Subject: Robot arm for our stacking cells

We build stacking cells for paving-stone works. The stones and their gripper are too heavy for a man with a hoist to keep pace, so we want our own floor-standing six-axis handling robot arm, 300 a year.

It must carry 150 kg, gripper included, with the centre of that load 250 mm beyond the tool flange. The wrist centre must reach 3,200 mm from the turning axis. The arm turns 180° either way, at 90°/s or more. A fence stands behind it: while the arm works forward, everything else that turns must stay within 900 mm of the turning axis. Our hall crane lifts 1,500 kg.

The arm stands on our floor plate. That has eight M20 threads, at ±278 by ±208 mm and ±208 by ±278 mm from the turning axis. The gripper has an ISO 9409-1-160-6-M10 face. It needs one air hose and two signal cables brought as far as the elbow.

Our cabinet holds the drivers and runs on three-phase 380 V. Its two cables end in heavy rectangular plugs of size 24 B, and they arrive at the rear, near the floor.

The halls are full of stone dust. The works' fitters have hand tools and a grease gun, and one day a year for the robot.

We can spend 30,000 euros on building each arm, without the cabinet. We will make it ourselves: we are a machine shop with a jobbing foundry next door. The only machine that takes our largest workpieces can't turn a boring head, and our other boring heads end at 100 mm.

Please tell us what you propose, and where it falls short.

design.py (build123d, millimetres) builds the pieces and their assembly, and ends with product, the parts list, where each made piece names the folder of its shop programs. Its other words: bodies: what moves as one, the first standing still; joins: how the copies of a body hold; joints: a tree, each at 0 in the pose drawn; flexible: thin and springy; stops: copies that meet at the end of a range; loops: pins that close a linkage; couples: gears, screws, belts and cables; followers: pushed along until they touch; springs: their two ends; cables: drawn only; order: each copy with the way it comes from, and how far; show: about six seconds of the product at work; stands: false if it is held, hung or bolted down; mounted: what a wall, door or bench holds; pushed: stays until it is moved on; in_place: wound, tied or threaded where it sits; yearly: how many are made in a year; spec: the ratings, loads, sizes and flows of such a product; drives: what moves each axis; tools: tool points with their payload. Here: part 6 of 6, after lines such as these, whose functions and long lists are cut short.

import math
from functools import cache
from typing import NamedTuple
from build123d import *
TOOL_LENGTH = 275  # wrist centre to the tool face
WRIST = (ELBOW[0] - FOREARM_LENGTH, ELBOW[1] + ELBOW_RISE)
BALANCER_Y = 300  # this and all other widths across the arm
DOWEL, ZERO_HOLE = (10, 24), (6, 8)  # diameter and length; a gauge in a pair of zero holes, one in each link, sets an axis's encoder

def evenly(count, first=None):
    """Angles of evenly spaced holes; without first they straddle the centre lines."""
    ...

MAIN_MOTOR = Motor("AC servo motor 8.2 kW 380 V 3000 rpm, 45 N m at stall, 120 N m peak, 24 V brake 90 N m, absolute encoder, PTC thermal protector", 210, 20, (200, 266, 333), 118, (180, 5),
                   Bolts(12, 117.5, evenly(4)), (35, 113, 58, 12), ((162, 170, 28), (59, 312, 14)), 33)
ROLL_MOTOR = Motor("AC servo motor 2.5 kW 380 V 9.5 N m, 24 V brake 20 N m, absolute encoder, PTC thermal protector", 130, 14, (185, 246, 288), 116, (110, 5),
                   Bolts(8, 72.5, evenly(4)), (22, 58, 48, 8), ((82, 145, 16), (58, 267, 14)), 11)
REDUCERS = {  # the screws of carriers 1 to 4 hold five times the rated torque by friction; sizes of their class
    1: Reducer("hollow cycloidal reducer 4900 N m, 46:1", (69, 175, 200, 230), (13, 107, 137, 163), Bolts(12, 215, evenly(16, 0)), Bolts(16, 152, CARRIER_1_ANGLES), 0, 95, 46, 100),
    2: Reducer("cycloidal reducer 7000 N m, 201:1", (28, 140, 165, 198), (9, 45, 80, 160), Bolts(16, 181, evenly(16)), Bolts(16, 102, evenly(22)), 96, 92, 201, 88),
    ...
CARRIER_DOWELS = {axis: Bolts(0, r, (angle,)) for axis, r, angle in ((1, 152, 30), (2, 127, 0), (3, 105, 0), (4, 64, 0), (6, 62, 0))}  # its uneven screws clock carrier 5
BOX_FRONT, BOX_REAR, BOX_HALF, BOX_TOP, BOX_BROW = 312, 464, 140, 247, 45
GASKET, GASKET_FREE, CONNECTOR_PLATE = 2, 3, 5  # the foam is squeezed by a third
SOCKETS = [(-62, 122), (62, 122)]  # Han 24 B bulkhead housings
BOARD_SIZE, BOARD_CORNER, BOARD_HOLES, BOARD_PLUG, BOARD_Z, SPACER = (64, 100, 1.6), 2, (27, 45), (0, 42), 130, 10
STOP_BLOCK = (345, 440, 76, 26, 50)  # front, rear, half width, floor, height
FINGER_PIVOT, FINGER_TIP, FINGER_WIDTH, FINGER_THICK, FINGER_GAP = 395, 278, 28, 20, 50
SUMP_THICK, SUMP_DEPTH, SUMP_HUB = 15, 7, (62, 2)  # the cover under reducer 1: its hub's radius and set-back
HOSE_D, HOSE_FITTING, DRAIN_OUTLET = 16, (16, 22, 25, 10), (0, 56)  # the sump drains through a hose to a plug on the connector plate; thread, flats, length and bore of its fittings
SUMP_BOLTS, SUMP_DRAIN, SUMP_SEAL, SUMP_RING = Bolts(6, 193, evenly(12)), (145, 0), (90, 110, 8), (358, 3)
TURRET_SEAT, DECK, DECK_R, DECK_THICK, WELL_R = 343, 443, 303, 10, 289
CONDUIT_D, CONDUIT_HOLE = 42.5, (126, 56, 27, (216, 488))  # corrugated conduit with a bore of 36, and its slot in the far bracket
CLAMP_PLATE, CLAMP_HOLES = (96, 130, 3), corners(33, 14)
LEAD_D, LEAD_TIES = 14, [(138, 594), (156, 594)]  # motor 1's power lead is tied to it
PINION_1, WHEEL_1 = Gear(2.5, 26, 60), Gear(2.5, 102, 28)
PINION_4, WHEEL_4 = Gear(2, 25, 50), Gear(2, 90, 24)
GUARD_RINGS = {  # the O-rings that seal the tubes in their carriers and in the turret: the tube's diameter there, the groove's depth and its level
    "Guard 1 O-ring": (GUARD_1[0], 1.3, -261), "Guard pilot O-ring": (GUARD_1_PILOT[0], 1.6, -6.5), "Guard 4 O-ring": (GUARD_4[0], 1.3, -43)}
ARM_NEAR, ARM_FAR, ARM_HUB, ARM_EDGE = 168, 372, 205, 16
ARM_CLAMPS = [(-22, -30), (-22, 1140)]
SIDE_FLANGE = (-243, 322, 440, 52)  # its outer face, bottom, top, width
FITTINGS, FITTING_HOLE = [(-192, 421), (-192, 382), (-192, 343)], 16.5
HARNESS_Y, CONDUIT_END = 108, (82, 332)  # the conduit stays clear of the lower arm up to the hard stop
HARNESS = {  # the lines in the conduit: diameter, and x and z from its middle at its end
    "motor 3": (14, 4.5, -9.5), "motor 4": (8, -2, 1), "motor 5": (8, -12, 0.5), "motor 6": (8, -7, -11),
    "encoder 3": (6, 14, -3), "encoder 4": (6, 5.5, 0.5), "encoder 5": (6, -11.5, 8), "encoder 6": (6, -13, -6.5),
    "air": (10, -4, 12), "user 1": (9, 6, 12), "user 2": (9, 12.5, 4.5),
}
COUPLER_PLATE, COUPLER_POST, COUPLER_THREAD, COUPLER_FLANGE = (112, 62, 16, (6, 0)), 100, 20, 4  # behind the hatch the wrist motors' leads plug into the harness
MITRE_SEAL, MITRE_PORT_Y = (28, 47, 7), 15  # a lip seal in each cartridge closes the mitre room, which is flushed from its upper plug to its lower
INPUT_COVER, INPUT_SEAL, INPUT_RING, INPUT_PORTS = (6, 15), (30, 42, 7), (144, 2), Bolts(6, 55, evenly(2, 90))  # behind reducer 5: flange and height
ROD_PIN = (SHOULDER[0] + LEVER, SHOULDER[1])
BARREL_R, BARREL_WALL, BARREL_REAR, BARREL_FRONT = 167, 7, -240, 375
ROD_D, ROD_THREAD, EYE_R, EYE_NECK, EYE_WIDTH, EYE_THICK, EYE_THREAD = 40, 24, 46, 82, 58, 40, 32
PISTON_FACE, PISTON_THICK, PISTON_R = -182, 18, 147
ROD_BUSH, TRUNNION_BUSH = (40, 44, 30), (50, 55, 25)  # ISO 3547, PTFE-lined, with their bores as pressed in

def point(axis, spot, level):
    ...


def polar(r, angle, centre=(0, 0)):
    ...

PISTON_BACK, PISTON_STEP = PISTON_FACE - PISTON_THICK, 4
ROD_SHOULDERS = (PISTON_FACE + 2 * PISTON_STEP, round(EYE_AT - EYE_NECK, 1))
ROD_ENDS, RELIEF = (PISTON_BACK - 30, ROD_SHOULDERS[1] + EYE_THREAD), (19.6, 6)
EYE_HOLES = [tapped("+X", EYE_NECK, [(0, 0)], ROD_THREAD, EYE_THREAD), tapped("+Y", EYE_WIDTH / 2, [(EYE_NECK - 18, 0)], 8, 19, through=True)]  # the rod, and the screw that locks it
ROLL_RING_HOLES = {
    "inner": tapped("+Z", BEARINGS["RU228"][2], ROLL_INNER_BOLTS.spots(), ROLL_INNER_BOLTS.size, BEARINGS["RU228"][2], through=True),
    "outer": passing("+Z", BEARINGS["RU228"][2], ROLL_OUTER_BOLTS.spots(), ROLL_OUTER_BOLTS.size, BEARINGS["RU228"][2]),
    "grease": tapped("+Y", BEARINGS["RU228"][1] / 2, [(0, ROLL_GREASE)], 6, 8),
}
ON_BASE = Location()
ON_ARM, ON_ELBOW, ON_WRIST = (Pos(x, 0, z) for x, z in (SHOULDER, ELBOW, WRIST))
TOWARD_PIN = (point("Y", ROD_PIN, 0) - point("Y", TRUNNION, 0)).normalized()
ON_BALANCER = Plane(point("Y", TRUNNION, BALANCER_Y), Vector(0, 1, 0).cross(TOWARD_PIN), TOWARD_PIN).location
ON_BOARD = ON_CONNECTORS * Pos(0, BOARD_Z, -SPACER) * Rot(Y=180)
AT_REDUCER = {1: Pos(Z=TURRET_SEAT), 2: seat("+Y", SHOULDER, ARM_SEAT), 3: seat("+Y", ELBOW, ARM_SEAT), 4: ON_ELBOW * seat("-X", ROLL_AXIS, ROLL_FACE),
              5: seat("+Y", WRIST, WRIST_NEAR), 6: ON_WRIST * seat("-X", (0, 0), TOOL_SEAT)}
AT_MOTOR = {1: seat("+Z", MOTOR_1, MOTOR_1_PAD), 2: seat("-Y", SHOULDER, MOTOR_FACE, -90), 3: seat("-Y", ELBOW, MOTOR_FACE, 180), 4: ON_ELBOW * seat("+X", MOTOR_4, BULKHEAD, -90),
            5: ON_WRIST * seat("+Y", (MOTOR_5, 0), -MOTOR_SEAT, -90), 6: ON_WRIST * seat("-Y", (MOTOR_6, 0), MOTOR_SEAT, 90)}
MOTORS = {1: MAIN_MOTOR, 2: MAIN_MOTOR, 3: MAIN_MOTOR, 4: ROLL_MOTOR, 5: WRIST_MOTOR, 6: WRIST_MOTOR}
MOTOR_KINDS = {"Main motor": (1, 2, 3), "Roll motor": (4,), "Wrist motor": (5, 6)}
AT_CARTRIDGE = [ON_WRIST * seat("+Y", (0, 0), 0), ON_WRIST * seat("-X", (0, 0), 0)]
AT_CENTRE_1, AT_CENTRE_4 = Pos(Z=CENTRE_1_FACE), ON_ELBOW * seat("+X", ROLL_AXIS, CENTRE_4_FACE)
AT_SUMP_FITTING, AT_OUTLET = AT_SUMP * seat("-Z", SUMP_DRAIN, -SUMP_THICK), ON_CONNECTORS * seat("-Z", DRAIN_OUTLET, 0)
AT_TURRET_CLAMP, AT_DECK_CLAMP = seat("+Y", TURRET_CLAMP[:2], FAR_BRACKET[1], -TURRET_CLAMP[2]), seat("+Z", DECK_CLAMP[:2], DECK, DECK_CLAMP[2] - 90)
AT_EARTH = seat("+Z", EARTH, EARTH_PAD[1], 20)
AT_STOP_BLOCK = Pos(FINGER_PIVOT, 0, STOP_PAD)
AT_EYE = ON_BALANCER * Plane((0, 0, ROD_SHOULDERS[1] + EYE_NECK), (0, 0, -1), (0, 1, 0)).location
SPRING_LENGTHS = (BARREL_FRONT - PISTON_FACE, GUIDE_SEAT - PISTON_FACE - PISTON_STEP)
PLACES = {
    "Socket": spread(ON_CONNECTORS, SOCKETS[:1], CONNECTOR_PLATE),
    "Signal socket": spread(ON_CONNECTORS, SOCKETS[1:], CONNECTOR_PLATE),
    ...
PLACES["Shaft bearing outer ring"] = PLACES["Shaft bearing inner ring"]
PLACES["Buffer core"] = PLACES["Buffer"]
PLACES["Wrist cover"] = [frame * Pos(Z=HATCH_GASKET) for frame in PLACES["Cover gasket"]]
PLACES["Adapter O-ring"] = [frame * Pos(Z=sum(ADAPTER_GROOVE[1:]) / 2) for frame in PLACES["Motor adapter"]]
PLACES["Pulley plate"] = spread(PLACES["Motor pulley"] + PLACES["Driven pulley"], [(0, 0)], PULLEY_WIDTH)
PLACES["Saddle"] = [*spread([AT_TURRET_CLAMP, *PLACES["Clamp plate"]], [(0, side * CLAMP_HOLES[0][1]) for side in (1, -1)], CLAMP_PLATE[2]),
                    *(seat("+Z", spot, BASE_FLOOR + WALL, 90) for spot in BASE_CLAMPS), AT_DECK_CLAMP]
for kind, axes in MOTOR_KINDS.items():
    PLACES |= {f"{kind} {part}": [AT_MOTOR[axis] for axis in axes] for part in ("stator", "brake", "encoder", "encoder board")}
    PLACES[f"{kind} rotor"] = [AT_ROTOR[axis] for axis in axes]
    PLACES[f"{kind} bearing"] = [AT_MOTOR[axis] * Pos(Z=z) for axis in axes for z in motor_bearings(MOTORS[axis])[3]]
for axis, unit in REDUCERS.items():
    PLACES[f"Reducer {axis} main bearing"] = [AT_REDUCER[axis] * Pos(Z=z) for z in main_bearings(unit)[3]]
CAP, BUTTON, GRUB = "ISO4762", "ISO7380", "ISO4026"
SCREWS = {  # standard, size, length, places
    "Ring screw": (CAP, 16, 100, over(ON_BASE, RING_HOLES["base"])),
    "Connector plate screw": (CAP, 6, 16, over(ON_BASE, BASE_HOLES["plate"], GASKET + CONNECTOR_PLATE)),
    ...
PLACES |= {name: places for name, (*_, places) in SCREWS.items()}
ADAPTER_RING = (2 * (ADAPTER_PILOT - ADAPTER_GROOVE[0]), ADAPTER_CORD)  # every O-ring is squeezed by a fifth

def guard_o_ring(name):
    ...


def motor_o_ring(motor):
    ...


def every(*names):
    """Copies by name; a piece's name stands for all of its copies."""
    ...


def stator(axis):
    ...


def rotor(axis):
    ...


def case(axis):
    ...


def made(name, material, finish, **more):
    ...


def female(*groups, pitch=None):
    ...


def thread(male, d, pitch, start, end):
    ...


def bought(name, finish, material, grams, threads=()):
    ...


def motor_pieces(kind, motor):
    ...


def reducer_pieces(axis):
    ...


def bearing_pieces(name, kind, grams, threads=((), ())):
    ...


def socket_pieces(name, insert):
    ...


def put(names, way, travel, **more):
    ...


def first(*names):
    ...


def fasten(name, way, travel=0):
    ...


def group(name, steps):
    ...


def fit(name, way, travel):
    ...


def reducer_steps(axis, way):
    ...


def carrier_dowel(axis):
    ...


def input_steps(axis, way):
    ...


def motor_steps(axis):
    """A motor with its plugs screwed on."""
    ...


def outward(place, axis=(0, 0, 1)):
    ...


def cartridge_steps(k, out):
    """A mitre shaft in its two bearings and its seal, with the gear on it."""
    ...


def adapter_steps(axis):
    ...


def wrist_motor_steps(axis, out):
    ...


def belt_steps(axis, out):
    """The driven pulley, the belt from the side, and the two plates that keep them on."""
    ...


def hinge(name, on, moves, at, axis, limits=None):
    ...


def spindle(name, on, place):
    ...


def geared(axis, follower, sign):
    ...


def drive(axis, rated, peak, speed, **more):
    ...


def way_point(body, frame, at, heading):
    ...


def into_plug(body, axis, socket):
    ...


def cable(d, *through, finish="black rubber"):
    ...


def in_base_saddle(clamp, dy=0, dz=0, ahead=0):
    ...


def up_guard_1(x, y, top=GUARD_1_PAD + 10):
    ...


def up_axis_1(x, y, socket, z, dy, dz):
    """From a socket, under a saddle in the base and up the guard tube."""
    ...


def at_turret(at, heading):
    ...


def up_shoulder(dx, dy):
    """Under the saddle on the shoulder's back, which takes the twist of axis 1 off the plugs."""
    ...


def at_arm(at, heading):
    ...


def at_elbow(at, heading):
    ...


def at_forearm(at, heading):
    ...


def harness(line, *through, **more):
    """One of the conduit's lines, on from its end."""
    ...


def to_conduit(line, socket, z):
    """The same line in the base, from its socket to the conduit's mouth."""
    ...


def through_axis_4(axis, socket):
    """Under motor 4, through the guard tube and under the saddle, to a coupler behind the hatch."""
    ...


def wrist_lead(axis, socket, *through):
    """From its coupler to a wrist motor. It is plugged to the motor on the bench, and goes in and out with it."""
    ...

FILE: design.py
WHITE, BLACK, DARK, YELLOW = "#f2f2ee paint", "#262626 paint", "#3a3a3a paint", "#d8b818 plastic"
IRON, STEEL, ALLOY, GEAR_STEEL, PLATE = "ductile iron", "steel C45", "alloy steel 42CrMo4", "case-hardening steel 16MnCr5", "mild steel S235"
ALUMINIUM = "aluminium 6061-T6"
CONDUIT_Y = ARM_HUB + CLAMP_PLATE[2] + CONDUIT_D / 2 + 0.2
FINGER_SWING = 45 - math.degrees(math.asin(FINGER_WIDTH / 2 / (FINGER_GAP * math.sqrt(2))))
BACKWARD = -TOWARD_PIN

product = {
    "name": "Six-axis handling robot, 150 kg, 3.2 m",
    "yearly": 300,
    "pieces": {
        **made("Base", "cast iron", BLACK), **made("Ring", IRON, WHITE), **made("Turret", IRON, WHITE), **made("Lower arm", IRON, WHITE), **made("Elbow housing", IRON, WHITE),
        **made("Forearm", "aluminium A356", WHITE), **made("Wrist body", IRON, WHITE), **made("Barrel", IRON, WHITE),
        **made("Motor adapter", ALUMINIUM, DARK), **made("Roll flange", "aluminium 7075-T6", WHITE), **made("Tool flange", ALLOY, "blackened steel"),
        **made("Pinion 1", GEAR_STEEL, "steel"), **made("Pinion 4", GEAR_STEEL, "steel"), **made("Centre gear 1", GEAR_STEEL, "steel"), **made("Centre gear 4", GEAR_STEEL, "steel"),
        **made("Motor pulley", STEEL, "blackened steel"), **made("Driven pulley", STEEL, "blackened steel"), **made("Cartridge", STEEL, "steel"), **made("Mitre shaft", ALLOY, "steel"),
        **made("Trunnion pin", ALLOY, "blackened steel"), **made("Rod pin", ALLOY, "blackened steel"), **made("Rod guide", STEEL, "blackened steel"), **made("Piston", STEEL, "blackened steel"),
        **made("Pull rod", ALLOY, "chrome", threads=[thread(True, ROD_THREAD, 3, ROD_ENDS[0], ROD_SHOULDERS[0] - RELIEF[1]), thread(True, ROD_THREAD, 3, ROD_SHOULDERS[1] + RELIEF[1], ROD_ENDS[1])]),
        **made("Rod eye", ALLOY, "blackened steel", threads=female(*EYE_HOLES)),
        **made("Sump cover", ALUMINIUM, "aluminium"), **made("Input cover", ALUMINIUM, "aluminium"), **made("Cover gasket", "rubber CR", "black rubber"), **made("Coupler plate", PLATE, "zinc steel"),
        **made("Barrel lid", "structural steel S355", WHITE), **made("End cover", PLATE, BLACK),
        **made("Outer spring", "spring steel", BLACK), **made("Inner spring", "spring steel", BLACK),
        **made("Stop core", ALLOY, "blackened steel"), **made("Stop sleeve", "TPU", YELLOW), **made("Buffer", "TPU", YELLOW), **made("Stop block", STEEL, "blackened steel"),
        **made("Buffer core", STEEL, "blackened steel"), **made("Bearing sleeve", STEEL, "steel"), **made("Hatch gasket", "rubber CR", "black rubber"),
        **made("Stop finger", "structural steel S355", BLACK), **made("Wrist cover", ALUMINIUM, WHITE), **made("Hatch", ALUMINIUM, BLACK), **made("Motor plate", PLATE, "zinc steel"),
        **made("Connector plate", PLATE, "zinc steel"), **made("Connector gasket", "foam", "black rubber"), **made("Clamp plate", PLATE, BLACK), **made("Lead plate", PLATE, BLACK),
        **made("Harness bracket", PLATE, BLACK), **made("Side plate", PLATE, BLACK), **made("Bearing cap", PLATE, "zinc steel"), **made("Pulley plate", PLATE, "zinc steel"),
        **made("Guard tube 1", ALUMINIUM, "aluminium"), **made("Guard tube 4", ALUMINIUM, "aluminium"), **made("Oval plug", "rubber EPDM", "#7c7c7c plastic"), **made("Battery board", "FR4", "green plastic"),
        **made("Roll housing", ALUMINIUM, WHITE), **made("Eye spacer", STEEL, "blackened steel"), **made("Conduit plate", PLATE, BLACK),
        **{name: piece for kind, axes in MOTOR_KINDS.items() for name, piece in motor_pieces(kind, MOTORS[axes[0]]).items()},
        **{name: piece for axis in REDUCERS for name, piece in reducer_pieces(axis).items()},
        **bearing_pieces("Centre bearing 1", "ball bearing 6824, 120 x 150 x 16", 540), **bearing_pieces("Centre bearing 4", "ball bearing 6814, 70 x 90 x 10", 140),
        **bearing_pieces("Support bearing", "sealed ball bearing 6014, 70 x 110 x 20", 600), **bearing_pieces("Eye bearing", "maintenance-free spherical plain bearing GE40, 40 x 62 x 28", 310),
        **bearing_pieces("Roll bearing", "sealed crossed-roller bearing with mounting holes, size RU228, 160 x 295 x 35, C 104 kN, C0 173 kN", 11400,
                         (female(ROLL_RING_HOLES["inner"]), female(ROLL_RING_HOLES["grease"]))),
        **{f"Shaft bearing {side} ring": {"bought": "BEARING 6204"} for side in ("inner", "outer")},  # sealed on both sides
        "Adapter O-ring": {"bought": "ORING {:g}x{:g}".format(*ADAPTER_RING)},
        **{name: {"bought": "ORING {:g}x{:g}".format(*guard_o_ring(name))} for name in GUARD_RINGS},
        "Main motor O-ring": {"bought": "ORING {:g}x{:g}".format(*motor_o_ring(MAIN_MOTOR))},
        "Roll motor O-ring": {"bought": "ORING {:g}x{:g}".format(*motor_o_ring(ROLL_MOTOR))},
        "Guard seal": bought("shaft lip seal 56 x 72 x 8", "black rubber", "rubber FKM", 22),
        "Sump seal": bought("shaft lip seal {} x {} x {}".format(*SUMP_SEAL), "black rubber", "rubber FKM", 45),
        "Input seal": bought("shaft lip seal {} x {} x {}".format(*INPUT_SEAL), "black rubber", "rubber FKM", 9),
        "Mitre seal": bought("shaft lip seal {} x {} x {}".format(*MITRE_SEAL), "black rubber", "rubber FKM", 14),
        "Sump O-ring": {"bought": "ORING {}x{}".format(*SUMP_RING)},
        "Input cover O-ring": {"bought": "ORING {}x{}".format(*INPUT_RING)},
        **{name: bought("maintenance-free PTFE-lined wrapped bush ISO 3547, {} x {} x {}".format(*sizes), "bronze", "bronze", grams)
           for name, sizes, grams in (("Rod bush", ROD_BUSH, 60), ("Trunnion bush", TRUNNION_BUSH, 78))},
        "Wiper": bought("rod wiper seal 40 x 48 x 7", "black rubber", "rubber NBR", 8),
        "Mitre gear": bought("hardened mitre gear, module 2.5, 24 teeth, 20 keyed bore", "steel", "steel", 330),
        "Belt 5": bought("toothed belt HTD 672-8M-20", "black rubber", "rubber CR", 78),
        "Belt 6": bought("toothed belt HTD 912-8M-20", "black rubber", "rubber CR", 105),
        **{name: {"bought": "ISO2338 {}x{}".format(*DOWEL)} for name in ("Dowel", "Carrier dowel")},
        "Key": bought("parallel key DIN 6885 A 6 x 6 x 16", "steel", "steel", 4),
        "Large washer": bought("washer DIN 440 M12", "zinc steel", "steel", 43),
        "Pinion washer": bought("washer DIN 440 M8", "zinc steel", "steel", 13),
        "Mitre washer": bought("washer 6.6 x 25 x 2", "zinc steel", "steel", 7),
        **{name: {"bought": f"ISO7089 M{size}", "finish": "blackened steel"} for name, size in (("Carrier 4 washer", 12), ("Roll flange washer", 10), ("Forearm washer", 10))},
        "Eye circlip": bought("circlip DIN 472 62 x 2", "blackened steel", "spring steel", 11) | {"flexible": True},
        "Piston nut": bought("lock nut ISO 7042 M24", "zinc steel", "steel", 110, [thread(False, ROD_THREAD, 3, 0, 24)]),
        "Pivot screw": bought("shoulder screw ISO 7379 16 x 20 M12", "blackened steel", "steel", 80, [thread(True, 12, 1.75, 0, -18)]),
        "Spacer": bought("hexagon spacer M3 x 10, male and female", "brass", "brass", 2, [thread(True, 3, 0.5, 0, -CONNECTOR_PLATE), thread(False, 3, 0.5, SPACER, SPACER - 7)]),
        **socket_pieces("Socket", "pin modules, 690 V 100 A, coded left"), **socket_pieces("Signal socket", "signal and air modules, 50 V 5 A, coded right"),
        "Power plug": bought("right-angle servo power plug, 630 V 75 A, keyed", "aluminium", "aluminium", 190, [thread(True, 28, 1, 0, -7)]),
        "Small power plug": bought("right-angle servo power plug M16, 630 V 20 A, keyed", "aluminium", "aluminium", 55, [thread(True, 16, 1, 0, -7)]),
        "Small plug": bought("right-angle encoder plug M14, 50 V 2 A, keyed", "aluminium", "aluminium", 45, [thread(True, 14, 1, 0, -7)]),
        **{name: bought(kind, "nickel", "brass", 28, [thread(True, COUPLER_THREAD, 1.5, 0, -12), thread(False, size, 1, COUPLER_FLANGE, COUPLER_FLANGE - 8)])
           for name, kind, size in (("Power coupler", "panel socket M16, 630 V 20 A, keyed", 16), ("Signal coupler", "panel socket M14, 50 V 2 A, keyed", 14))},
        "Coupler nut": bought("lock nut M20 x 1.5", "nickel", "brass", 6, [thread(False, COUPLER_THREAD, 1.5, 0, 4)]),
        "Coupler post": bought("hexagon spacer M6 x 100, male and female", "zinc steel", "steel", 66, [thread(True, 6, 1, 0, -10), thread(False, 6, 1, COUPLER_POST, COUPLER_POST - 14)]),
        "Earth washer": bought("serrated lock washer DIN 6798 A 6.4", "zinc steel", "steel", 0.3),
        "Saddle": bought("pipe saddle 42 mm", "zinc steel", "steel", 34),
        "Lead saddle": bought("pipe saddle 25 mm", "zinc steel", "steel", 22),
        "Earth lug": bought("ring terminal M6, 6 mm2", "nickel", "copper", 4),
        "Fitting": bought("bulkhead fitting M16 x 1.5", "nickel", "brass", 70, [thread(True, 16, 1.5, 0, -12)]),
        **{name: bought("lock nut M16 x 1.5", "nickel", "brass", 10, [thread(False, 16, 1.5, 0, 6)]) for name in ("Fitting nut", "Outlet nut")},
        "Sump fitting": bought("tube fitting M16 x 1.5 for 16 mm tube", "nickel", "brass", 55, [thread(True, 16, 1.5, 0, SUMP_DEPTH - SUMP_THICK)]),
        "Drain outlet": bought("bulkhead tube fitting M16 x 1.5 for 16 mm tube, tapped M10", "nickel", "brass", 60, [thread(True, 16, 1.5, 0, -12), thread(False, 10, 1.5, -12, 1)]),
        "Conduit clip": bought("rubber-lined ring clip DIN 3016, 43 x 15", "zinc steel", "steel", 26),
        "Clip nut": {"bought": "ISO4032 M6", "finish": "zinc steel"},
        "Cable tie": bought("cable tie 4.8 x 160", "black plastic", "PA6", 1) | {"flexible": True},
        "Lead plate washer": {"bought": "ISO7089 M10", "finish": "zinc steel"},
        **{name: {"bought": f"{standard} M{size}x{length}", "finish": "zinc steel" if standard == BUTTON or name == "Earth screw" else "blackened steel"} for name, (standard, size, length, _) in SCREWS.items()},
    },
    "bodies": {
        "base": ["Base-1"],
        "stop finger": ["Stop finger-1"],
        "turret": every("Turret", "Reducer 1 carrier", carrier_dowel(1), "Carrier 1 screw", "Centre bearing 1 outer ring", "Guard tube 1", "Guard 1 screw", *stator(1), "Motor 1 screw", "Stop core", "Stop sleeve",
                        "Stop screw", *case(2), "Reducer 2 O-ring", "Case 2 screw", "Motor adapter-1", "Adapter 2 screw", *stator(2), "Motor 2 screw", "Main motor O-ring-1", "Main motor O-ring-2",
                        "Power plug-1", "Power plug-2", "Small plug-1", "Small plug-2", "Buffer-1", "Buffer-2", "Buffer core-1", "Buffer core-2", "Buffer 2 screw",
                        "Guard 1 O-ring", "Adapter O-ring-1", "Adapter 2 plug", "Holding hole plug", "Lead saddle-1", "Turret saddle screw", "Trunnion pin", "Near trunnion screw", "Far trunnion screw", "Conduit plate",
                        "Saddle-1", "Saddle-2", "Turret clamp screw", "Lead plate", "Lead plate screw", "Lead plate washer", "Cable tie", "Turret grease plug",
                        "Guard pilot O-ring", "Saddle-9", "Deck clamp screw", "Cross plug-1", "Cross plug-2"),
        "centre gear 1": every("Reducer 1 input", "Centre gear 1", "Centre gear 1 screw", "Centre bearing 1 inner ring"),
        "motor 1": every(rotor(1), "Pinion 1", "Large washer-1", "Pinion 1 screw"),
        "motor 2": every(rotor(2), "Reducer 2 input", "Input 2 screw"),
        "lower arm": every("Lower arm", "Reducer 2 carrier", "Carrier 2 screw", "Reducer 3 carrier", "Carrier 3 screw", "Buffer-3", "Buffer-4", "Buffer core-3", "Buffer core-4", "Buffer 3 screw",
                           "Clamp plate", "Saddle-3", "Saddle-4", "Saddle-5", "Saddle-6", "Arm clamp screw", "Arm grease plug", "Arm hole plug",
                           "Oval plug", "Rod pin", "Rod pin screw", "Eye bearing inner ring", "Eye spacer", carrier_dowel(2), carrier_dowel(3)),
        "balancer": every("Barrel", "Barrel lid", "Lid screw", "End cover", "End cover screw", "Rod guide", "Guide screw", "Rod bush", "Wiper", "Trunnion bush", "Outer spring", "Inner spring"),
        "balancer rod": every("Pull rod", "Piston", "Piston nut", "Rod eye", "Eye lock screw", "Eye bearing outer ring", "Eye circlip"),
        "elbow": every("Elbow housing", *case(3), "Reducer 3 O-ring", "Case 3 screw", "Motor adapter-2", "Adapter 3 screw", *stator(3), "Motor 3 screw", "Main motor O-ring-3", "Power plug-3",
                       "Small plug-3", *case(4), "Reducer 4 O-ring", "Case 4 screw", "Centre bearing 4 outer ring", "Guard seal", *stator(4), "Motor 4 screw", "Roll motor O-ring", "Small plug-4",
                       "Small power plug-1", "Side plate", "Side plate screw", "Fitting", "Fitting nut", "Harness bracket", "Harness bracket screw", "Conduit clip", "Clip screw", "Clip nut",
                       "Elbow grease plug", "Fill plug", "Adapter O-ring-2", "Adapter 3 plug", "Cross plug-3", "Cross plug-4", "Roll housing", "Roll bearing outer ring", "Roll bearing screw", "Roll bearing plug"),
        "motor 3": every(rotor(3), "Reducer 3 input", "Input 3 screw"),
        "centre gear 4": every("Reducer 4 input", "Centre gear 4", "Centre gear 4 screw", "Centre bearing 4 inner ring"),
        "motor 4": every(rotor(4), "Pinion 4", "Pinion washer", "Pinion 4 screw"),
        "forearm": every("Forearm", "Reducer 4 carrier", "Roll flange", "Dowel", "Carrier 4 screw", "Guard tube 4", "Guard 4 screw", "Forearm screw", "Hatch", "Hatch screw", "Wrist cover", "Near cover screw",
                         "Far cover screw", *case(5), "Reducer 5 O-ring", "Case 5 screw", *stator(5), *stator(6), "Motor 5 screw", "Motor 6 screw", "Motor plate", "Motor plate 5 screw",
                         "Motor plate 6 screw", *every("Small plug")[4:], *every("Small power plug")[1:], "Belt 5", "Belt 6", "Support bearing outer ring", "Bearing cap", "Bearing cap screw",
                         "Guard 4 O-ring", "Hatch gasket", "Lead saddle-2", "Coupler post", "Coupler plate", "Coupler plate screw", "Power coupler", "Signal coupler", "Coupler nut",
                         "Cover gasket", "Fork plug", "Input cover", "Input cover O-ring", "Input seal", "Input cover plug", carrier_dowel(4),
                         "Roll bearing inner ring", "Roll flange screw", "Roll flange washer", "Carrier 4 washer", "Forearm washer"),
        "motor 5": every(rotor(5), "Motor pulley-1", "Pulley plate-1", "Pulley screw-1"),
        "motor 6": every(rotor(6), "Motor pulley-2", "Pulley plate-2", "Pulley screw-2"),
        "input 5": every("Reducer 5 input", "Driven pulley-1", "Pulley plate-3", "Pulley screw-3"),
        "wrist": every("Wrist body", "Reducer 5 carrier", "Carrier 5 screw", "Cartridge", "Side cartridge screw", "Front cartridge screw", "Shaft bearing outer ring", "Support bearing inner ring",
                       *case(6), "Reducer 6 O-ring", "Case 6 screw", "Wrist grease plug", "Mitre seal"),
        "mitre shaft": every("Mitre shaft-1", "Mitre gear-1", "Mitre washer-1", "Mitre screw-1", "Key-1", "Key-2", "Shaft bearing inner ring-1", "Shaft bearing inner ring-2",
                             "Bearing sleeve-1", "Driven pulley-2", "Pulley plate-4", "Pulley screw-4"),
        "input 6": every("Mitre shaft-2", "Mitre gear-2", "Mitre washer-2", "Mitre screw-2", "Key-3", "Key-4", "Shaft bearing inner ring-3", "Shaft bearing inner ring-4",
                         "Bearing sleeve-2", "Reducer 6 input", "Input 6 screw"),
        "tool flange": every("Tool flange", "Reducer 6 carrier", "Tool flange screw", carrier_dowel(6)),
    },
    "joins": [[*every(one, other), "press"] for one, other in [
        ("Centre bearing 1 inner ring", "Centre gear 1"), ("Centre bearing 4 inner ring", "Centre gear 4"), ("Sump seal", "Sump cover"), ("Input seal", "Input cover"),
        *((carrier_dowel(axis), f"Reducer {axis} carrier") for axis in CARRIER_DOWELS),
        ("Support bearing inner ring", "Cartridge-1"), ("Eye bearing outer ring", "Rod eye"), ("Guard seal", "Elbow housing"), ("Wiper", "Rod guide"),
        *zip(every("Buffer"), every("Buffer core")), *zip(every("Mitre seal"), every("Cartridge")),
        *((f"Shaft bearing {ring} ring-{k}", f"{seat_of}-{(k + 1) // 2}") for k in (1, 2, 3, 4) for ring, seat_of in (("inner", "Mitre shaft"), ("outer", "Cartridge"))),
        *((copy, host) for name, host in (("Rod bush", "Rod guide"), ("Trunnion bush", "Barrel"), ("Oval plug", "Lower arm"), ("Dowel", "Forearm"))
          for copy in every(name))]] + [[tie, "Lead plate-1", "tie"] for tie in every("Cable tie")],
    "joints": [
        hinge("axis 1", "base", "turret", [0, 0, TURRET_SEAT], [0, 0, 1], [-180, 180]),
        hinge("axis 2", "turret", "lower arm", AT_REDUCER[2].position, [0, -1, 0], [-60, 75]),
        hinge("axis 3", "lower arm", "elbow", AT_REDUCER[3].position, [0, 1, 0], [-70, 130]),
        hinge("axis 4", "elbow", "forearm", AT_REDUCER[4].position, [-1, 0, 0], [-180, 180]),
        hinge("axis 5", "forearm", "wrist", ON_WRIST.position, [0, 1, 0], [-120, 120]),
        hinge("axis 6", "wrist", "tool flange", AT_REDUCER[6].position, [-1, 0, 0], [-360, 360]),
        hinge("stop finger", "base", "stop finger", (AT_STOP_BLOCK * Pos(Z=STOP_BLOCK[3])).position, [0, 0, 1], [-FINGER_SWING, FINGER_SWING]),
        hinge("balancer", "turret", "balancer", ON_BALANCER.position, [0, 1, 0]),
        {"name": "balancer rod", "type": "slide", "on": "balancer", "moves": "balancer rod", "at": (ON_BALANCER * Pos(Z=BARREL_FRONT)).position, "axis": TOWARD_PIN, "range": [-1, 250]},
        spindle("centre gear 1", "turret", AT_CENTRE_1), spindle("motor 1", "turret", AT_MOTOR[1]), spindle("motor 2", "turret", AT_MOTOR[2]), spindle("motor 3", "elbow", AT_MOTOR[3]),
        spindle("centre gear 4", "elbow", AT_CENTRE_4), spindle("motor 4", "elbow", AT_MOTOR[4]), spindle("input 5", "forearm", AT_REDUCER[5]), spindle("motor 5", "forearm", AT_MOTOR[5]),
        spindle("input 6", "wrist", AT_CARTRIDGE[1]), spindle("mitre shaft", "wrist", AT_CARTRIDGE[0]), spindle("motor 6", "forearm", AT_MOTOR[6]),
    ],
    "stops": [{"joint": "stop finger", "at": side * FINGER_SWING, "between": ["Stop finger-1", "Stop block-1"]} for side in (-1, 1)],
    "followers": [{"joint": "stop finger", "between": ["Stop finger-1", "Stop sleeve-1"], "pushed": True}],
    "loops": [{"between": ["balancer rod", "lower arm"], "at": point("Y", ROD_PIN, BALANCER_Y), "axis": [0, 1, 0]}],
    "couples": [
        geared(1, "centre gear 1", 1), geared(2, "motor 2", 1), geared(3, "motor 3", 1), geared(4, "centre gear 4", -1), geared(5, "input 5", 1), geared(6, "input 6", 1),
        {"follows": "motor 1", "drive": "centre gear 1", "ratio": -WHEEL_1.teeth / PINION_1.teeth, "between": ["Pinion 1-1", "Centre gear 1-1"]},
        {"follows": "motor 4", "drive": "centre gear 4", "ratio": -WHEEL_4.teeth / PINION_4.teeth, "between": ["Pinion 4-1", "Centre gear 4-1"]},
        {"follows": "motor 5", "drive": "input 5", "between": ["Motor pulley-1", "Driven pulley-1"], "belt": "Belt 5-1"},
        {"follows": "mitre shaft", "drive": "input 6", "ratio": -1, "between": ["Mitre gear-1", "Mitre gear-2"]},
        {"follows": "motor 6", "drive": "mitre shaft", "between": ["Motor pulley-2", "Driven pulley-2"], "belt": "Belt 6-1"},
    ],
    # Together the springs pull 8.7 kN with the arm upright and 28 kN at 75 degrees, where they take 7 of the 12 kN m on axis 2.
    # That leaves its drive 6.1 kN m at most, near 35 degrees, with the payload 250 mm beyond the flange.
    "springs": [{"copy": copy, "from": ["balancer", (ON_BALANCER * Pos(Z=z + length)).position], "to": ["balancer rod", (ON_BALANCER * Pos(Z=z)).position]}
                for copy, z, length in zip(every("Outer spring", "Inner spring"), (PISTON_FACE, PISTON_FACE + PISTON_STEP), SPRING_LENGTHS)],
    # Total ratios 180, 201, 181, 132, 129 and 85: about 3000 rpm at each motor at the axis's full speed.
    # The main motors give 1.55 N m an ampere, so they make 285 V at that speed. At 80% efficiency axis 2 asks 44 N m of its motor at the rated and 106 at the peak torque.
    # Lifting the payload at full speed takes 38 N m for a second or so: more than the 26 that the motor gives for good at 3000 rpm, and a third of its peak.
    "drives": [drive(1, 4900, 12000, 100), drive(2, 7000, 17000, 90), drive(3, 4900, 12000, 100), drive(4, 1000, 2400, 140), drive(5, 900, 2200, 140), drive(6, 550, 1400, 210, **{"with": "axis 5"})],
    "tools": [{"on": "Tool flange-1", "at": [WRIST[0] - TOOL_LENGTH, 0, WRIST[1]], "payload_kg": 150}],
    # The cabinet (three-phase 380 V, 20 kVA) holds all drivers, the contactors and the stop circuit: its stop buttons cut the drives
    # and the brake supply on two channels, so that the spring brakes close. Its rails reach the arm at the two sockets:
    #   Socket 1, motor power, 380 V PWM with earth: motors 1 to 3, 29 A at stall and 70 A peak (4 x 6 mm2); motors 4 to 6, 6 A and 18 A (4 x 1 mm2).
    #   Socket 1, brakes, 24 V 6 A from one output each: a pair in each motor's power cable.
    #   Socket 2, encoders and winding thermistors, 5 V 1.2 A: one screened cable to each motor; also the user's signals (24 V 2 A) and air.
    #   Battery board, 3.6 V under 1 mA: to socket 2, where it joins the six encoder cables and keeps their turn counts.
    #   Earth: from socket 1 to the lug on a bare pad in the base, and in each motor's power cable to its frame and so to its link.
    "cables": [
        cable(LEAD_D, *up_axis_1(20, -19, 0, 88, 0, 8), at_turret((52, 22, 565), (0.55, 0.65, 0.5)), *(way_point("turret", tie, (0, 0, LEAD_D / 2), (1, 0, 0)) for tie in PLACES["Cable tie"]),
              at_turret((212, 15, 580), (0.1, -1, -0.4)), at_turret((214, -102, 544), (0, -1, 0)), into_plug("turret", 1, 0)),
        cable(6, *up_axis_1(4, -31, 1, 78, -11, 0), up_shoulder(7, 3), at_turret((-40, -30, 715), (1, 0, 0.3)), at_turret((72, -45, 785), (0.3, -0.6, 0.6)), into_plug("turret", 1, 1)),
        cable(14, *up_axis_1(-14, -27, 0, 104, 0, -8), up_shoulder(-2, -4), at_turret((-128, -72, 705), (0, -0.7, 0.7)), at_turret((-175, -120, 738), (-1, -0.5, 0.1)),
              at_turret((-238, -175, 738), (-0.1, -1, -0.1)), at_turret((-250, -260, 680), (-0.2, -0.2, -1)), into_plug("turret", 2, 0)),
        cable(6, *up_axis_1(-32, -10, 1, 85, 11, 0), up_shoulder(-2, 7.2), at_turret((-140, -58, 728), (0, -0.6, 0.8)), at_turret((-175, -108, 758), (-1, -0.6, 0.1)),
              at_turret((-232, -175, 758), (-0.1, -1, 0)), at_turret((-245, -340, 735), (-0.2, -1, -0.1)), into_plug("turret", 2, 1)),
        # The conduit leans out of the guard tube and lies on the deck, 20 under the balancer's lowest swing. From the turret's clamp to the arm's it bows
        # out sideways and is 845 long
        cable(CONDUIT_D, in_base_saddle(1, ahead=20), in_base_saddle(1), way_point("base", ON_BASE, (120, 33, 38), (-1, -0.23, 0.05)), way_point("base", ON_BASE, (28, 11, 82), (-0.67, -0.15, 0.73)),
              *up_guard_1(-7, 3, 368), at_turret((13, 19, 463), (0.37, 0.39, 0.84)), at_turret((92, 98, 532), (0.7, 0.7, 0.11)),
              at_turret((176, 193, 501), (0.55, 0.7, -0.45)), way_point("turret", AT_DECK_CLAMP, (0, 0, CONDUIT_D / 2 + 0.2), (0, 1, 0)),
              at_turret((274, 431, 478), (-0.08, 1, 0.08)), at_turret((232, 522, 485), (-1, 1, 0)), at_turret((141, 564, 491), (-1, 0.08, 0.08)),
              *(way_point("turret", AT_TURRET_CLAMP, (0, side * CLAMP_HOLES[0][1], CLAMP_PLATE[2] + CONDUIT_D / 2 + 0.2), (0, -1, 0)) for side in (1, -1)),
              at_turret((-104, 607, 562), (-0.64, 0.72, 0.28)), at_turret((-218, 654, 597), (-0.97, -0.05, 0.23)), at_turret((-310, 617, 607), (-0.76, -0.65, 0)), at_arm((-17, 276, -153), (-0.1, -0.72, 0.68)),
              at_arm((ARM_CLAMPS[0][0], CONDUIT_Y, ARM_CLAMPS[0][1] - CLAMP_HOLES[0][1]), (0, 0, 1)), at_arm((ARM_CLAMPS[0][0], CONDUIT_Y + 8, 110), (0, 0, 1)), at_arm((-30, 250, 300), (-0.15, 0.05, 1)),
              at_arm((-80, 260, 560), (0, 0, 1)), at_arm((ARM_CLAMPS[1][0], CONDUIT_Y + 4, 1000), (0, 0, 1)), at_arm((ARM_CLAMPS[1][0], CONDUIT_Y, ARM_CLAMPS[1][1] + 25), (0, 0, 1)),
              at_elbow((42, 435, 195), (0.3, 0, 1)), *(at_elbow((CONDUIT_END[0], y, CONDUIT_END[1]), (0, -1, 0)) for y in (305, HARNESS_Y + 40, HARNESS_Y - 9))),
        *(to_conduit(f"motor {axis}", 0, z) for axis, z in zip((3, 4, 5, 6), (120, 134, 146, 158))),
        *(to_conduit(line, 1, 94 + 10 * k) for k, line in enumerate(line for line in HARNESS if "motor" not in line)),
        cable(HOSE_D, *(way_point("base", AT_SUMP_FITTING, (0, 0, HOSE_FITTING[2] + more), (0, 0, 1)) for more in (0, 50)),  # the sump's drain, between the two saddles
              *(way_point("base", ON_BASE, (x, 0, 30), (1, 0, 0)) for x in (205, 330)), way_point("base", AT_OUTLET, (0, 0, HOSE_FITTING[2]), (0, 0, -1)), finish="#e8e4d8 plastic"),
        cable(5, way_point("base", ON_BASE, (BOX_REAR - 11, SOCKETS[0][0], 76), (-1, 0, 0)), way_point("base", AT_EARTH, (24, 0, 3.5), (-1, 0, 0)), finish="#8fae1c plastic"),
        cable(3, way_point("base", ON_BOARD, (*BOARD_PLUG, 9), (0, 0, 1)), way_point("base", ON_BASE, (BOX_REAR - 11, SOCKETS[1][0], 168), (1, 0, 0))),
        harness("motor 3", at_elbow((10, -120, 290), (-0.8, -1, -0.1)), at_elbow((-150, -215, 235), (-0.5, -0.3, -1)), at_elbow((-165, -215, 40), (0, 0, -1)),
                at_elbow((-172, -230, -110), (-0.6, -0.5, -0.7)), into_plug("elbow", 3, 0)),
        harness("encoder 3", at_elbow((0, -115, 305), (-0.8, -1, -0.1)), at_elbow((-175, -235, 235), (-0.3, -0.4, -1)), at_elbow((-175, -345, 10), (0, -0.3, -1)),
                at_elbow((-120, -400, -85), (1, -0.1, 0)), into_plug("elbow", 3, 1)),
        harness("motor 4", at_elbow((-40, -70, 282), (-1, -0.2, -0.1)), into_plug("elbow", 4, 0)),
        harness("encoder 4", at_elbow((40, -55, 310), (-0.8, -1, 0)), into_plug("elbow", 4, 1)),
        *(through_axis_4(axis, socket) for axis in (5, 6) for socket in (0, 1)),
        wrist_lead(5, 0, at_forearm((500, 20, 62), (-1, 0.8, 0.2)), at_forearm((400, 80, 76), (-1, 0.1, 0)), at_forearm((315, 88, 70), (-1, 0, -0.4))),
        wrist_lead(5, 1, at_forearm((510, 10, -45), (-1, 0.8, -0.5)), at_forearm((400, 80, -76), (-1, 0.1, 0)), at_forearm((315, 88, -70), (-1, 0, 0.4))),
        wrist_lead(6, 0, at_forearm((450, -84, 46), (-1, -0.15, 0))),
        wrist_lead(6, 1, at_forearm((450, -84, -46), (-1, -0.15, 0))),

        *(harness(line, at_elbow((CONDUIT_END[0] + HARNESS[line][1] - 15, -90, CONDUIT_END[1] + HARNESS[line][2] + 0.25 * (z - CONDUIT_END[1])), (-0.5, -1, 0.25)), at_elbow((SIDE_FLANGE[0] + 42, y, z), (-1, 0, 0)), finish=finish)
          for (y, z), line, finish in zip(FITTINGS, ("air", "user 1", "user 2"), ("#2f78c8 plastic", "#f0603c plastic", "#f0603c plastic"))),
    ],
    "order": [
        first("Base"), put(["Saddle-7", "Saddle-8"], "+Z", 300), fasten("Base clamp screw", "+Z", 300), put("Earth lug", "+Z", 300), put("Earth washer", "+Z", 300),
        fasten("Earth screw", "+Z", 300),
        put("Stop block", "+Z", 30), fasten("Stop block screw", "+Z"), put("Stop finger", "+Z", 40), put("Pivot screw", "+Z", 60),
        group("sump", [first("Sump cover"), put("Sump seal", "+Z", 20), put("Sump O-ring", "+Z", 15), put("Sump fitting", "-Z", 15)]),
        group("axis 1", [*reducer_steps(1, "+Z"), put("Ring", "+Z", 200), fasten("Case 1 screw", "-Z"), fit("sump", "-Z", 20), fasten("Sump screw", "-Z"),
                         put("Centre gear 1", "+Z", 40), fasten("Centre gear 1 screw", "+Z"), put(["Centre bearing 1 inner ring", "Centre bearing 1 outer ring"], "+Z", 30)]),
        fit("axis 1", "+Z", 130), fasten("Ring screw", "+Z"),
        group("connectors", [first("Connector plate"), *(put([name, f"{name} cover"], "+X", 40) for name in ("Socket", "Signal socket")), fasten("Socket screw", "+X"),
                             put("Drain outlet", "-X", 20), put("Outlet nut", "+X", 15), fasten("Drain plug", "+X"), put("Spacer", "-X", 15), put("Battery board", "-X", 20), fasten("Board screw", "-X")]),
        put("Connector gasket", "+X", 20), fit("connectors", "+X", 60), fasten("Connector plate screw", "+X"),
        group("turret", [first("Turret"), put("Stop sleeve", "-Z", 20), put("Stop core", "-Z", 140), fasten("Stop screw", "-Z")]),
        fit("turret", "+Z", 200), fasten("Carrier 1 screw", "+Z"), fasten("Turret grease plug", "+Z"), fasten("Holding hole plug", "-Y", 40),
        group("guard 1", [first("Guard tube 1"), put("Guard pilot O-ring", "-Z", 290), put("Guard 1 O-ring", "-Z", 30)]), fit("guard 1", "+Z", 700), fasten("Guard 1 screw", "+Z"),
        put("Saddle-9", "+Z", 60), fasten("Deck clamp screw", "+Z"),
        put("Lead saddle-1", "+X", 30), fasten("Turret saddle screw", "+X"),
        put("Lead plate", "-Y", 40), put("Lead plate washer", "-Y", 20), fasten("Lead plate screw", "-Y"), {"put": every("Cable tie"), "in_place": "tied"},
        group("motor 1", [*motor_steps(1), put("Main motor O-ring-1", "-Z", 130), put("Pinion 1", "-Z", 80), put("Large washer-1", "-Z", 15), fasten("Pinion 1 screw", "-Z")]),
        fit("motor 1", "+Z", 700), fasten("Motor 1 screw", "+Z", 330),
        group("reducer 2", reducer_steps(2, "-Y")), fit("reducer 2", "+Y", 200), fasten("Case 2 screw", "+Y"),
        put(["Buffer core-1", "Buffer core-2"], "+Y", 30), fasten("Buffer 2 screw", "+Y"), put(["Buffer-1", "Buffer-2"], "+Y", 40),
        *(group(f"adapter {axis}", adapter_steps(axis)) for axis in (2, 3)),
        group("lower arm", [first("Lower arm"), put("Oval plug", "-Y", 30), put(["Buffer core-3", "Buffer core-4"], "-Y", 30), fasten("Buffer 3 screw", "-Y"),
                            put(["Buffer-3", "Buffer-4"], "-Y", 40), fasten("Arm grease plug", "+Y"), fasten("Arm hole plug", "+Y"),
                            put("Clamp plate", "+Y", 200), put([f"Saddle-{k}" for k in (3, 4, 5, 6)], "+Y", 200), fasten("Arm clamp screw", "+Y")]),
        fit("lower arm", "+Y", 60), fasten("Carrier 2 screw", "-Y", 400), fit("adapter 2", "-Y", 300), fasten("Adapter 2 screw", "-Y"),
        group("motor 2", [*motor_steps(2), put("Main motor O-ring-2", "+Y", 130), *input_steps(2, "+Y")]), fit("motor 2", "-Y", 480), fasten("Motor 2 screw", "-Y", 330),
        # A press holds the springs down while the piston's nut goes on. A jack behind the end cover's port then pushes the rod out by 8 mm for its pin,
        # and the cover goes on after that; the order shows the springs at their fitted length
        group("balancer core", [
            first("Rod guide"), put("Rod bush-1", BACKWARD, 50), put("Rod bush-2", TOWARD_PIN, 50), put("Wiper", TOWARD_PIN, 20), put("Barrel lid", TOWARD_PIN, 40), fasten("Guide screw", BACKWARD),
            put("Pull rod", BACKWARD, 250), put("Rod eye", TOWARD_PIN, 50), fasten("Eye lock screw", outward(AT_EYE, (0, 1, 0))), put(["Eye bearing inner ring", "Eye bearing outer ring"], "+Y", 50),
            put("Eye circlip", "+Y", 20), put("Eye spacer", "-Y", 15),
            put("Inner spring", BACKWARD, 620), put("Outer spring", BACKWARD, 620), put("Piston", BACKWARD, 70), put("Piston nut", BACKWARD, 40)]),
        group("balancer", [first("Barrel"), put("Trunnion bush-1", "-Y", 40), put("Trunnion bush-2", "+Y", 40), fit("balancer core", TOWARD_PIN, 650), fasten("Lid screw", TOWARD_PIN)]),
        fit("balancer", BACKWARD, 600), put("Trunnion pin-1", "-Y", 100), fasten("Near trunnion screw", "-Y"), put("Trunnion pin-2", "+Y", 100), fasten("Far trunnion screw", "+Y"),
        put("Rod pin", "+Y", 150), fasten("Rod pin screw", "+Y"), put("End cover", BACKWARD, 20), fasten("End cover screw", BACKWARD),
        put("Conduit plate", "+Y", 20), put(["Saddle-1", "Saddle-2"], "+Y", 20), fasten("Turret clamp screw", "+Y"),
        group("reducer 3", reducer_steps(3, "-Y")),
        group("reducer 4", [*reducer_steps(4, "+X"), put("Roll housing", "-X", 50), fasten("Case 4 screw", "+X"), put("Centre gear 4", "+X", 30), fasten("Centre gear 4 screw", "+X"),
                            put(["Centre bearing 4 inner ring", "Centre bearing 4 outer ring"], "+X", 25)]),
        group("motor 4", [*motor_steps(4), put("Roll motor O-ring", "-X", 70), put("Pinion 4", "-X", 70), put("Pinion washer", "-X", 15), fasten("Pinion 4 screw", "-X")]),
        group("side plate", [first("Side plate"), put("Fitting", "+X", 25), put("Fitting nut", "-X", 20)]),
        group("harness bracket", [first("Harness bracket"), put("Conduit clip", "+Z", 20), fasten("Clip screw", "+Z"), put("Clip nut", "-Z", 15)]),
        group("guard 4", [first("Guard tube 4"), put("Guard 4 O-ring", "+X", 200)]),
        group("elbow", [
            first("Elbow housing"), fasten("Elbow grease plug", "+Y"), fasten("Fill plug", "+X"), fit("reducer 3", "+Y", 180), fasten("Case 3 screw", "+Y"), put("Guard seal", "+X", 40),
            fit("reducer 4", "-X", 180), put(["Roll bearing inner ring", "Roll bearing outer ring"], "-X", 50), fasten("Roll bearing screw", "-X"), fasten("Roll bearing plug", "-Z"),
            put("Roll flange", "-X", 60), put(["Roll flange washer", "Carrier 4 washer"], "-X", 50), fasten("Roll flange screw", "-X"), fasten("Carrier 4 screw", "-X", 90),
            fit("guard 4", "-X", 300), fasten("Guard 4 screw", "-X"),
            fit("motor 4", "+X", 90), fasten("Motor 4 screw", "+X", 290), fit("harness bracket", "+Y", 60), fasten("Harness bracket screw", "+Y"), fit("side plate", "-Y", 30), fasten("Side plate screw", "-Y")]),
        fit("elbow", "-Y", 60), fasten("Carrier 3 screw", "-Y", 300), fit("adapter 3", "-Y", 150), fasten("Adapter 3 screw", "-Y"),
        group("motor 3", [*motor_steps(3), put("Main motor O-ring-3", "+Y", 130), *input_steps(3, "+Y")]), fit("motor 3", "-Y", 330), fasten("Motor 3 screw", "-Y", 330),
        group("front cartridge", [*cartridge_steps(2, "-X"), *input_steps(6, "-X")]), group("side cartridge", cartridge_steps(1, "+Y")),
        group("input cover", [first("Input cover"), put("Input seal", "-Y", 15), put("Input cover O-ring", "+Y", 15), fasten("Input cover plug", "-Y")]),
        group("reducer 5", reducer_steps(5, "+Y")), group("reducer 6", reducer_steps(6, "+X")),
        group("wrist", [first("Wrist body"), fit("front cartridge", "-X", 200), fasten("Front cartridge screw", "-X", 120), fit("reducer 6", "-X", 120), fasten("Case 6 screw", "-X"),
                        put("Tool flange", "-X", 20), fasten("Tool flange screw", "-X"), *(fasten(plug, way) for plug, way in zip(every("Wrist grease plug"), ("+Y", "-Z", "+Z", "-Z")))]),
        group("motor 5", wrist_motor_steps(5, "-Y")), group("motor 6", wrist_motor_steps(6, "+Y")),
        group("forearm", [
            first("Forearm"), put("Dowel", "+X", 20), put(every("Fork plug")[:2], "-Y", 60), put(every("Fork plug")[2:], "+Y", 60), fit("wrist", "-X", 260),
            fit("reducer 5", "-Y", 150), fasten("Carrier 5 screw", "-Y", 150), fit("input cover", "-Y", 70), fasten("Case 5 screw", "-Y", 100),
            fit("side cartridge", "+Y", 180), fasten("Side cartridge screw", "+Y", 110), put(["Support bearing inner ring", "Support bearing outer ring"], "+Y", 80),
            put("Bearing cap", "+Y", 60), fasten("Bearing cap screw", "+Y", 60), fit("motor 5", "-Y", 300), fasten("Motor plate 5 screw", "-Y", 60), fit("motor 6", "+Y", 300),
            fasten("Motor plate 6 screw", "+Y", 60), *belt_steps(5, "-Y"), *belt_steps(6, "+Y")]),
        fit("forearm", "-X", 60),
        *({"put": every(name)[3 * k:3 * k + 3], "path": [[-65, 0, 0], [0, *polar(120, angle)]]} for name in ("Forearm washer", "Forearm screw") for k, angle in enumerate(evenly(4))),
        group("couplers", [first("Coupler plate"), put(["Power coupler", "Signal coupler"], "-Y", 20), put("Coupler nut", "+Y", 20)]),
        put("Lead saddle-2", "-Y", 200), put("Coupler post", "-Y", 200), fit("couplers", "-Y", 110), fasten("Coupler plate screw", "-Y", 100),
        put([*every("Small power plug")[3:], *every("Small plug")[6:]], "-Y", 90), put("Hatch gasket", "-Y", 20), put("Hatch", "-Y", 20), fasten("Hatch screw", "-Y"),
        put("Cover gasket-1", "-Y", 20), put("Wrist cover-1", "-Y", 20), fasten("Near cover screw", "-Y"), put("Cover gasket-2", "+Y", 20), put("Wrist cover-2", "+Y", 20), fasten("Far cover screw", "+Y"),
    ],
    "show": [
        {"move": {"axis 1": 50, "axis 2": 45, "axis 3": -5, "axis 5": -40}, "seconds": 1.4},
        {"move": {"axis 2": 10, "axis 3": 15, "axis 5": -95, "axis 6": 90}, "seconds": 1},
        {"move": {"axis 1": -95, "axis 2": -25, "axis 3": 20, "axis 4": 90, "axis 5": 60, "axis 6": -120}, "seconds": 1.8},
        {"move": {"axis 2": 50, "axis 3": -10, "axis 4": 0, "axis 5": -30, "axis 6": -270}, "seconds": 1.4},
        {"move": {"axis 1": 0, "axis 2": 0, "axis 3": 0, "axis 5": 0, "axis 6": 0}, "seconds": 1.6},
    ],
    "stands": False,
    "mounted": ["Base-1"],
    "spec": {"grams": 1150000, "volts": 380},
}
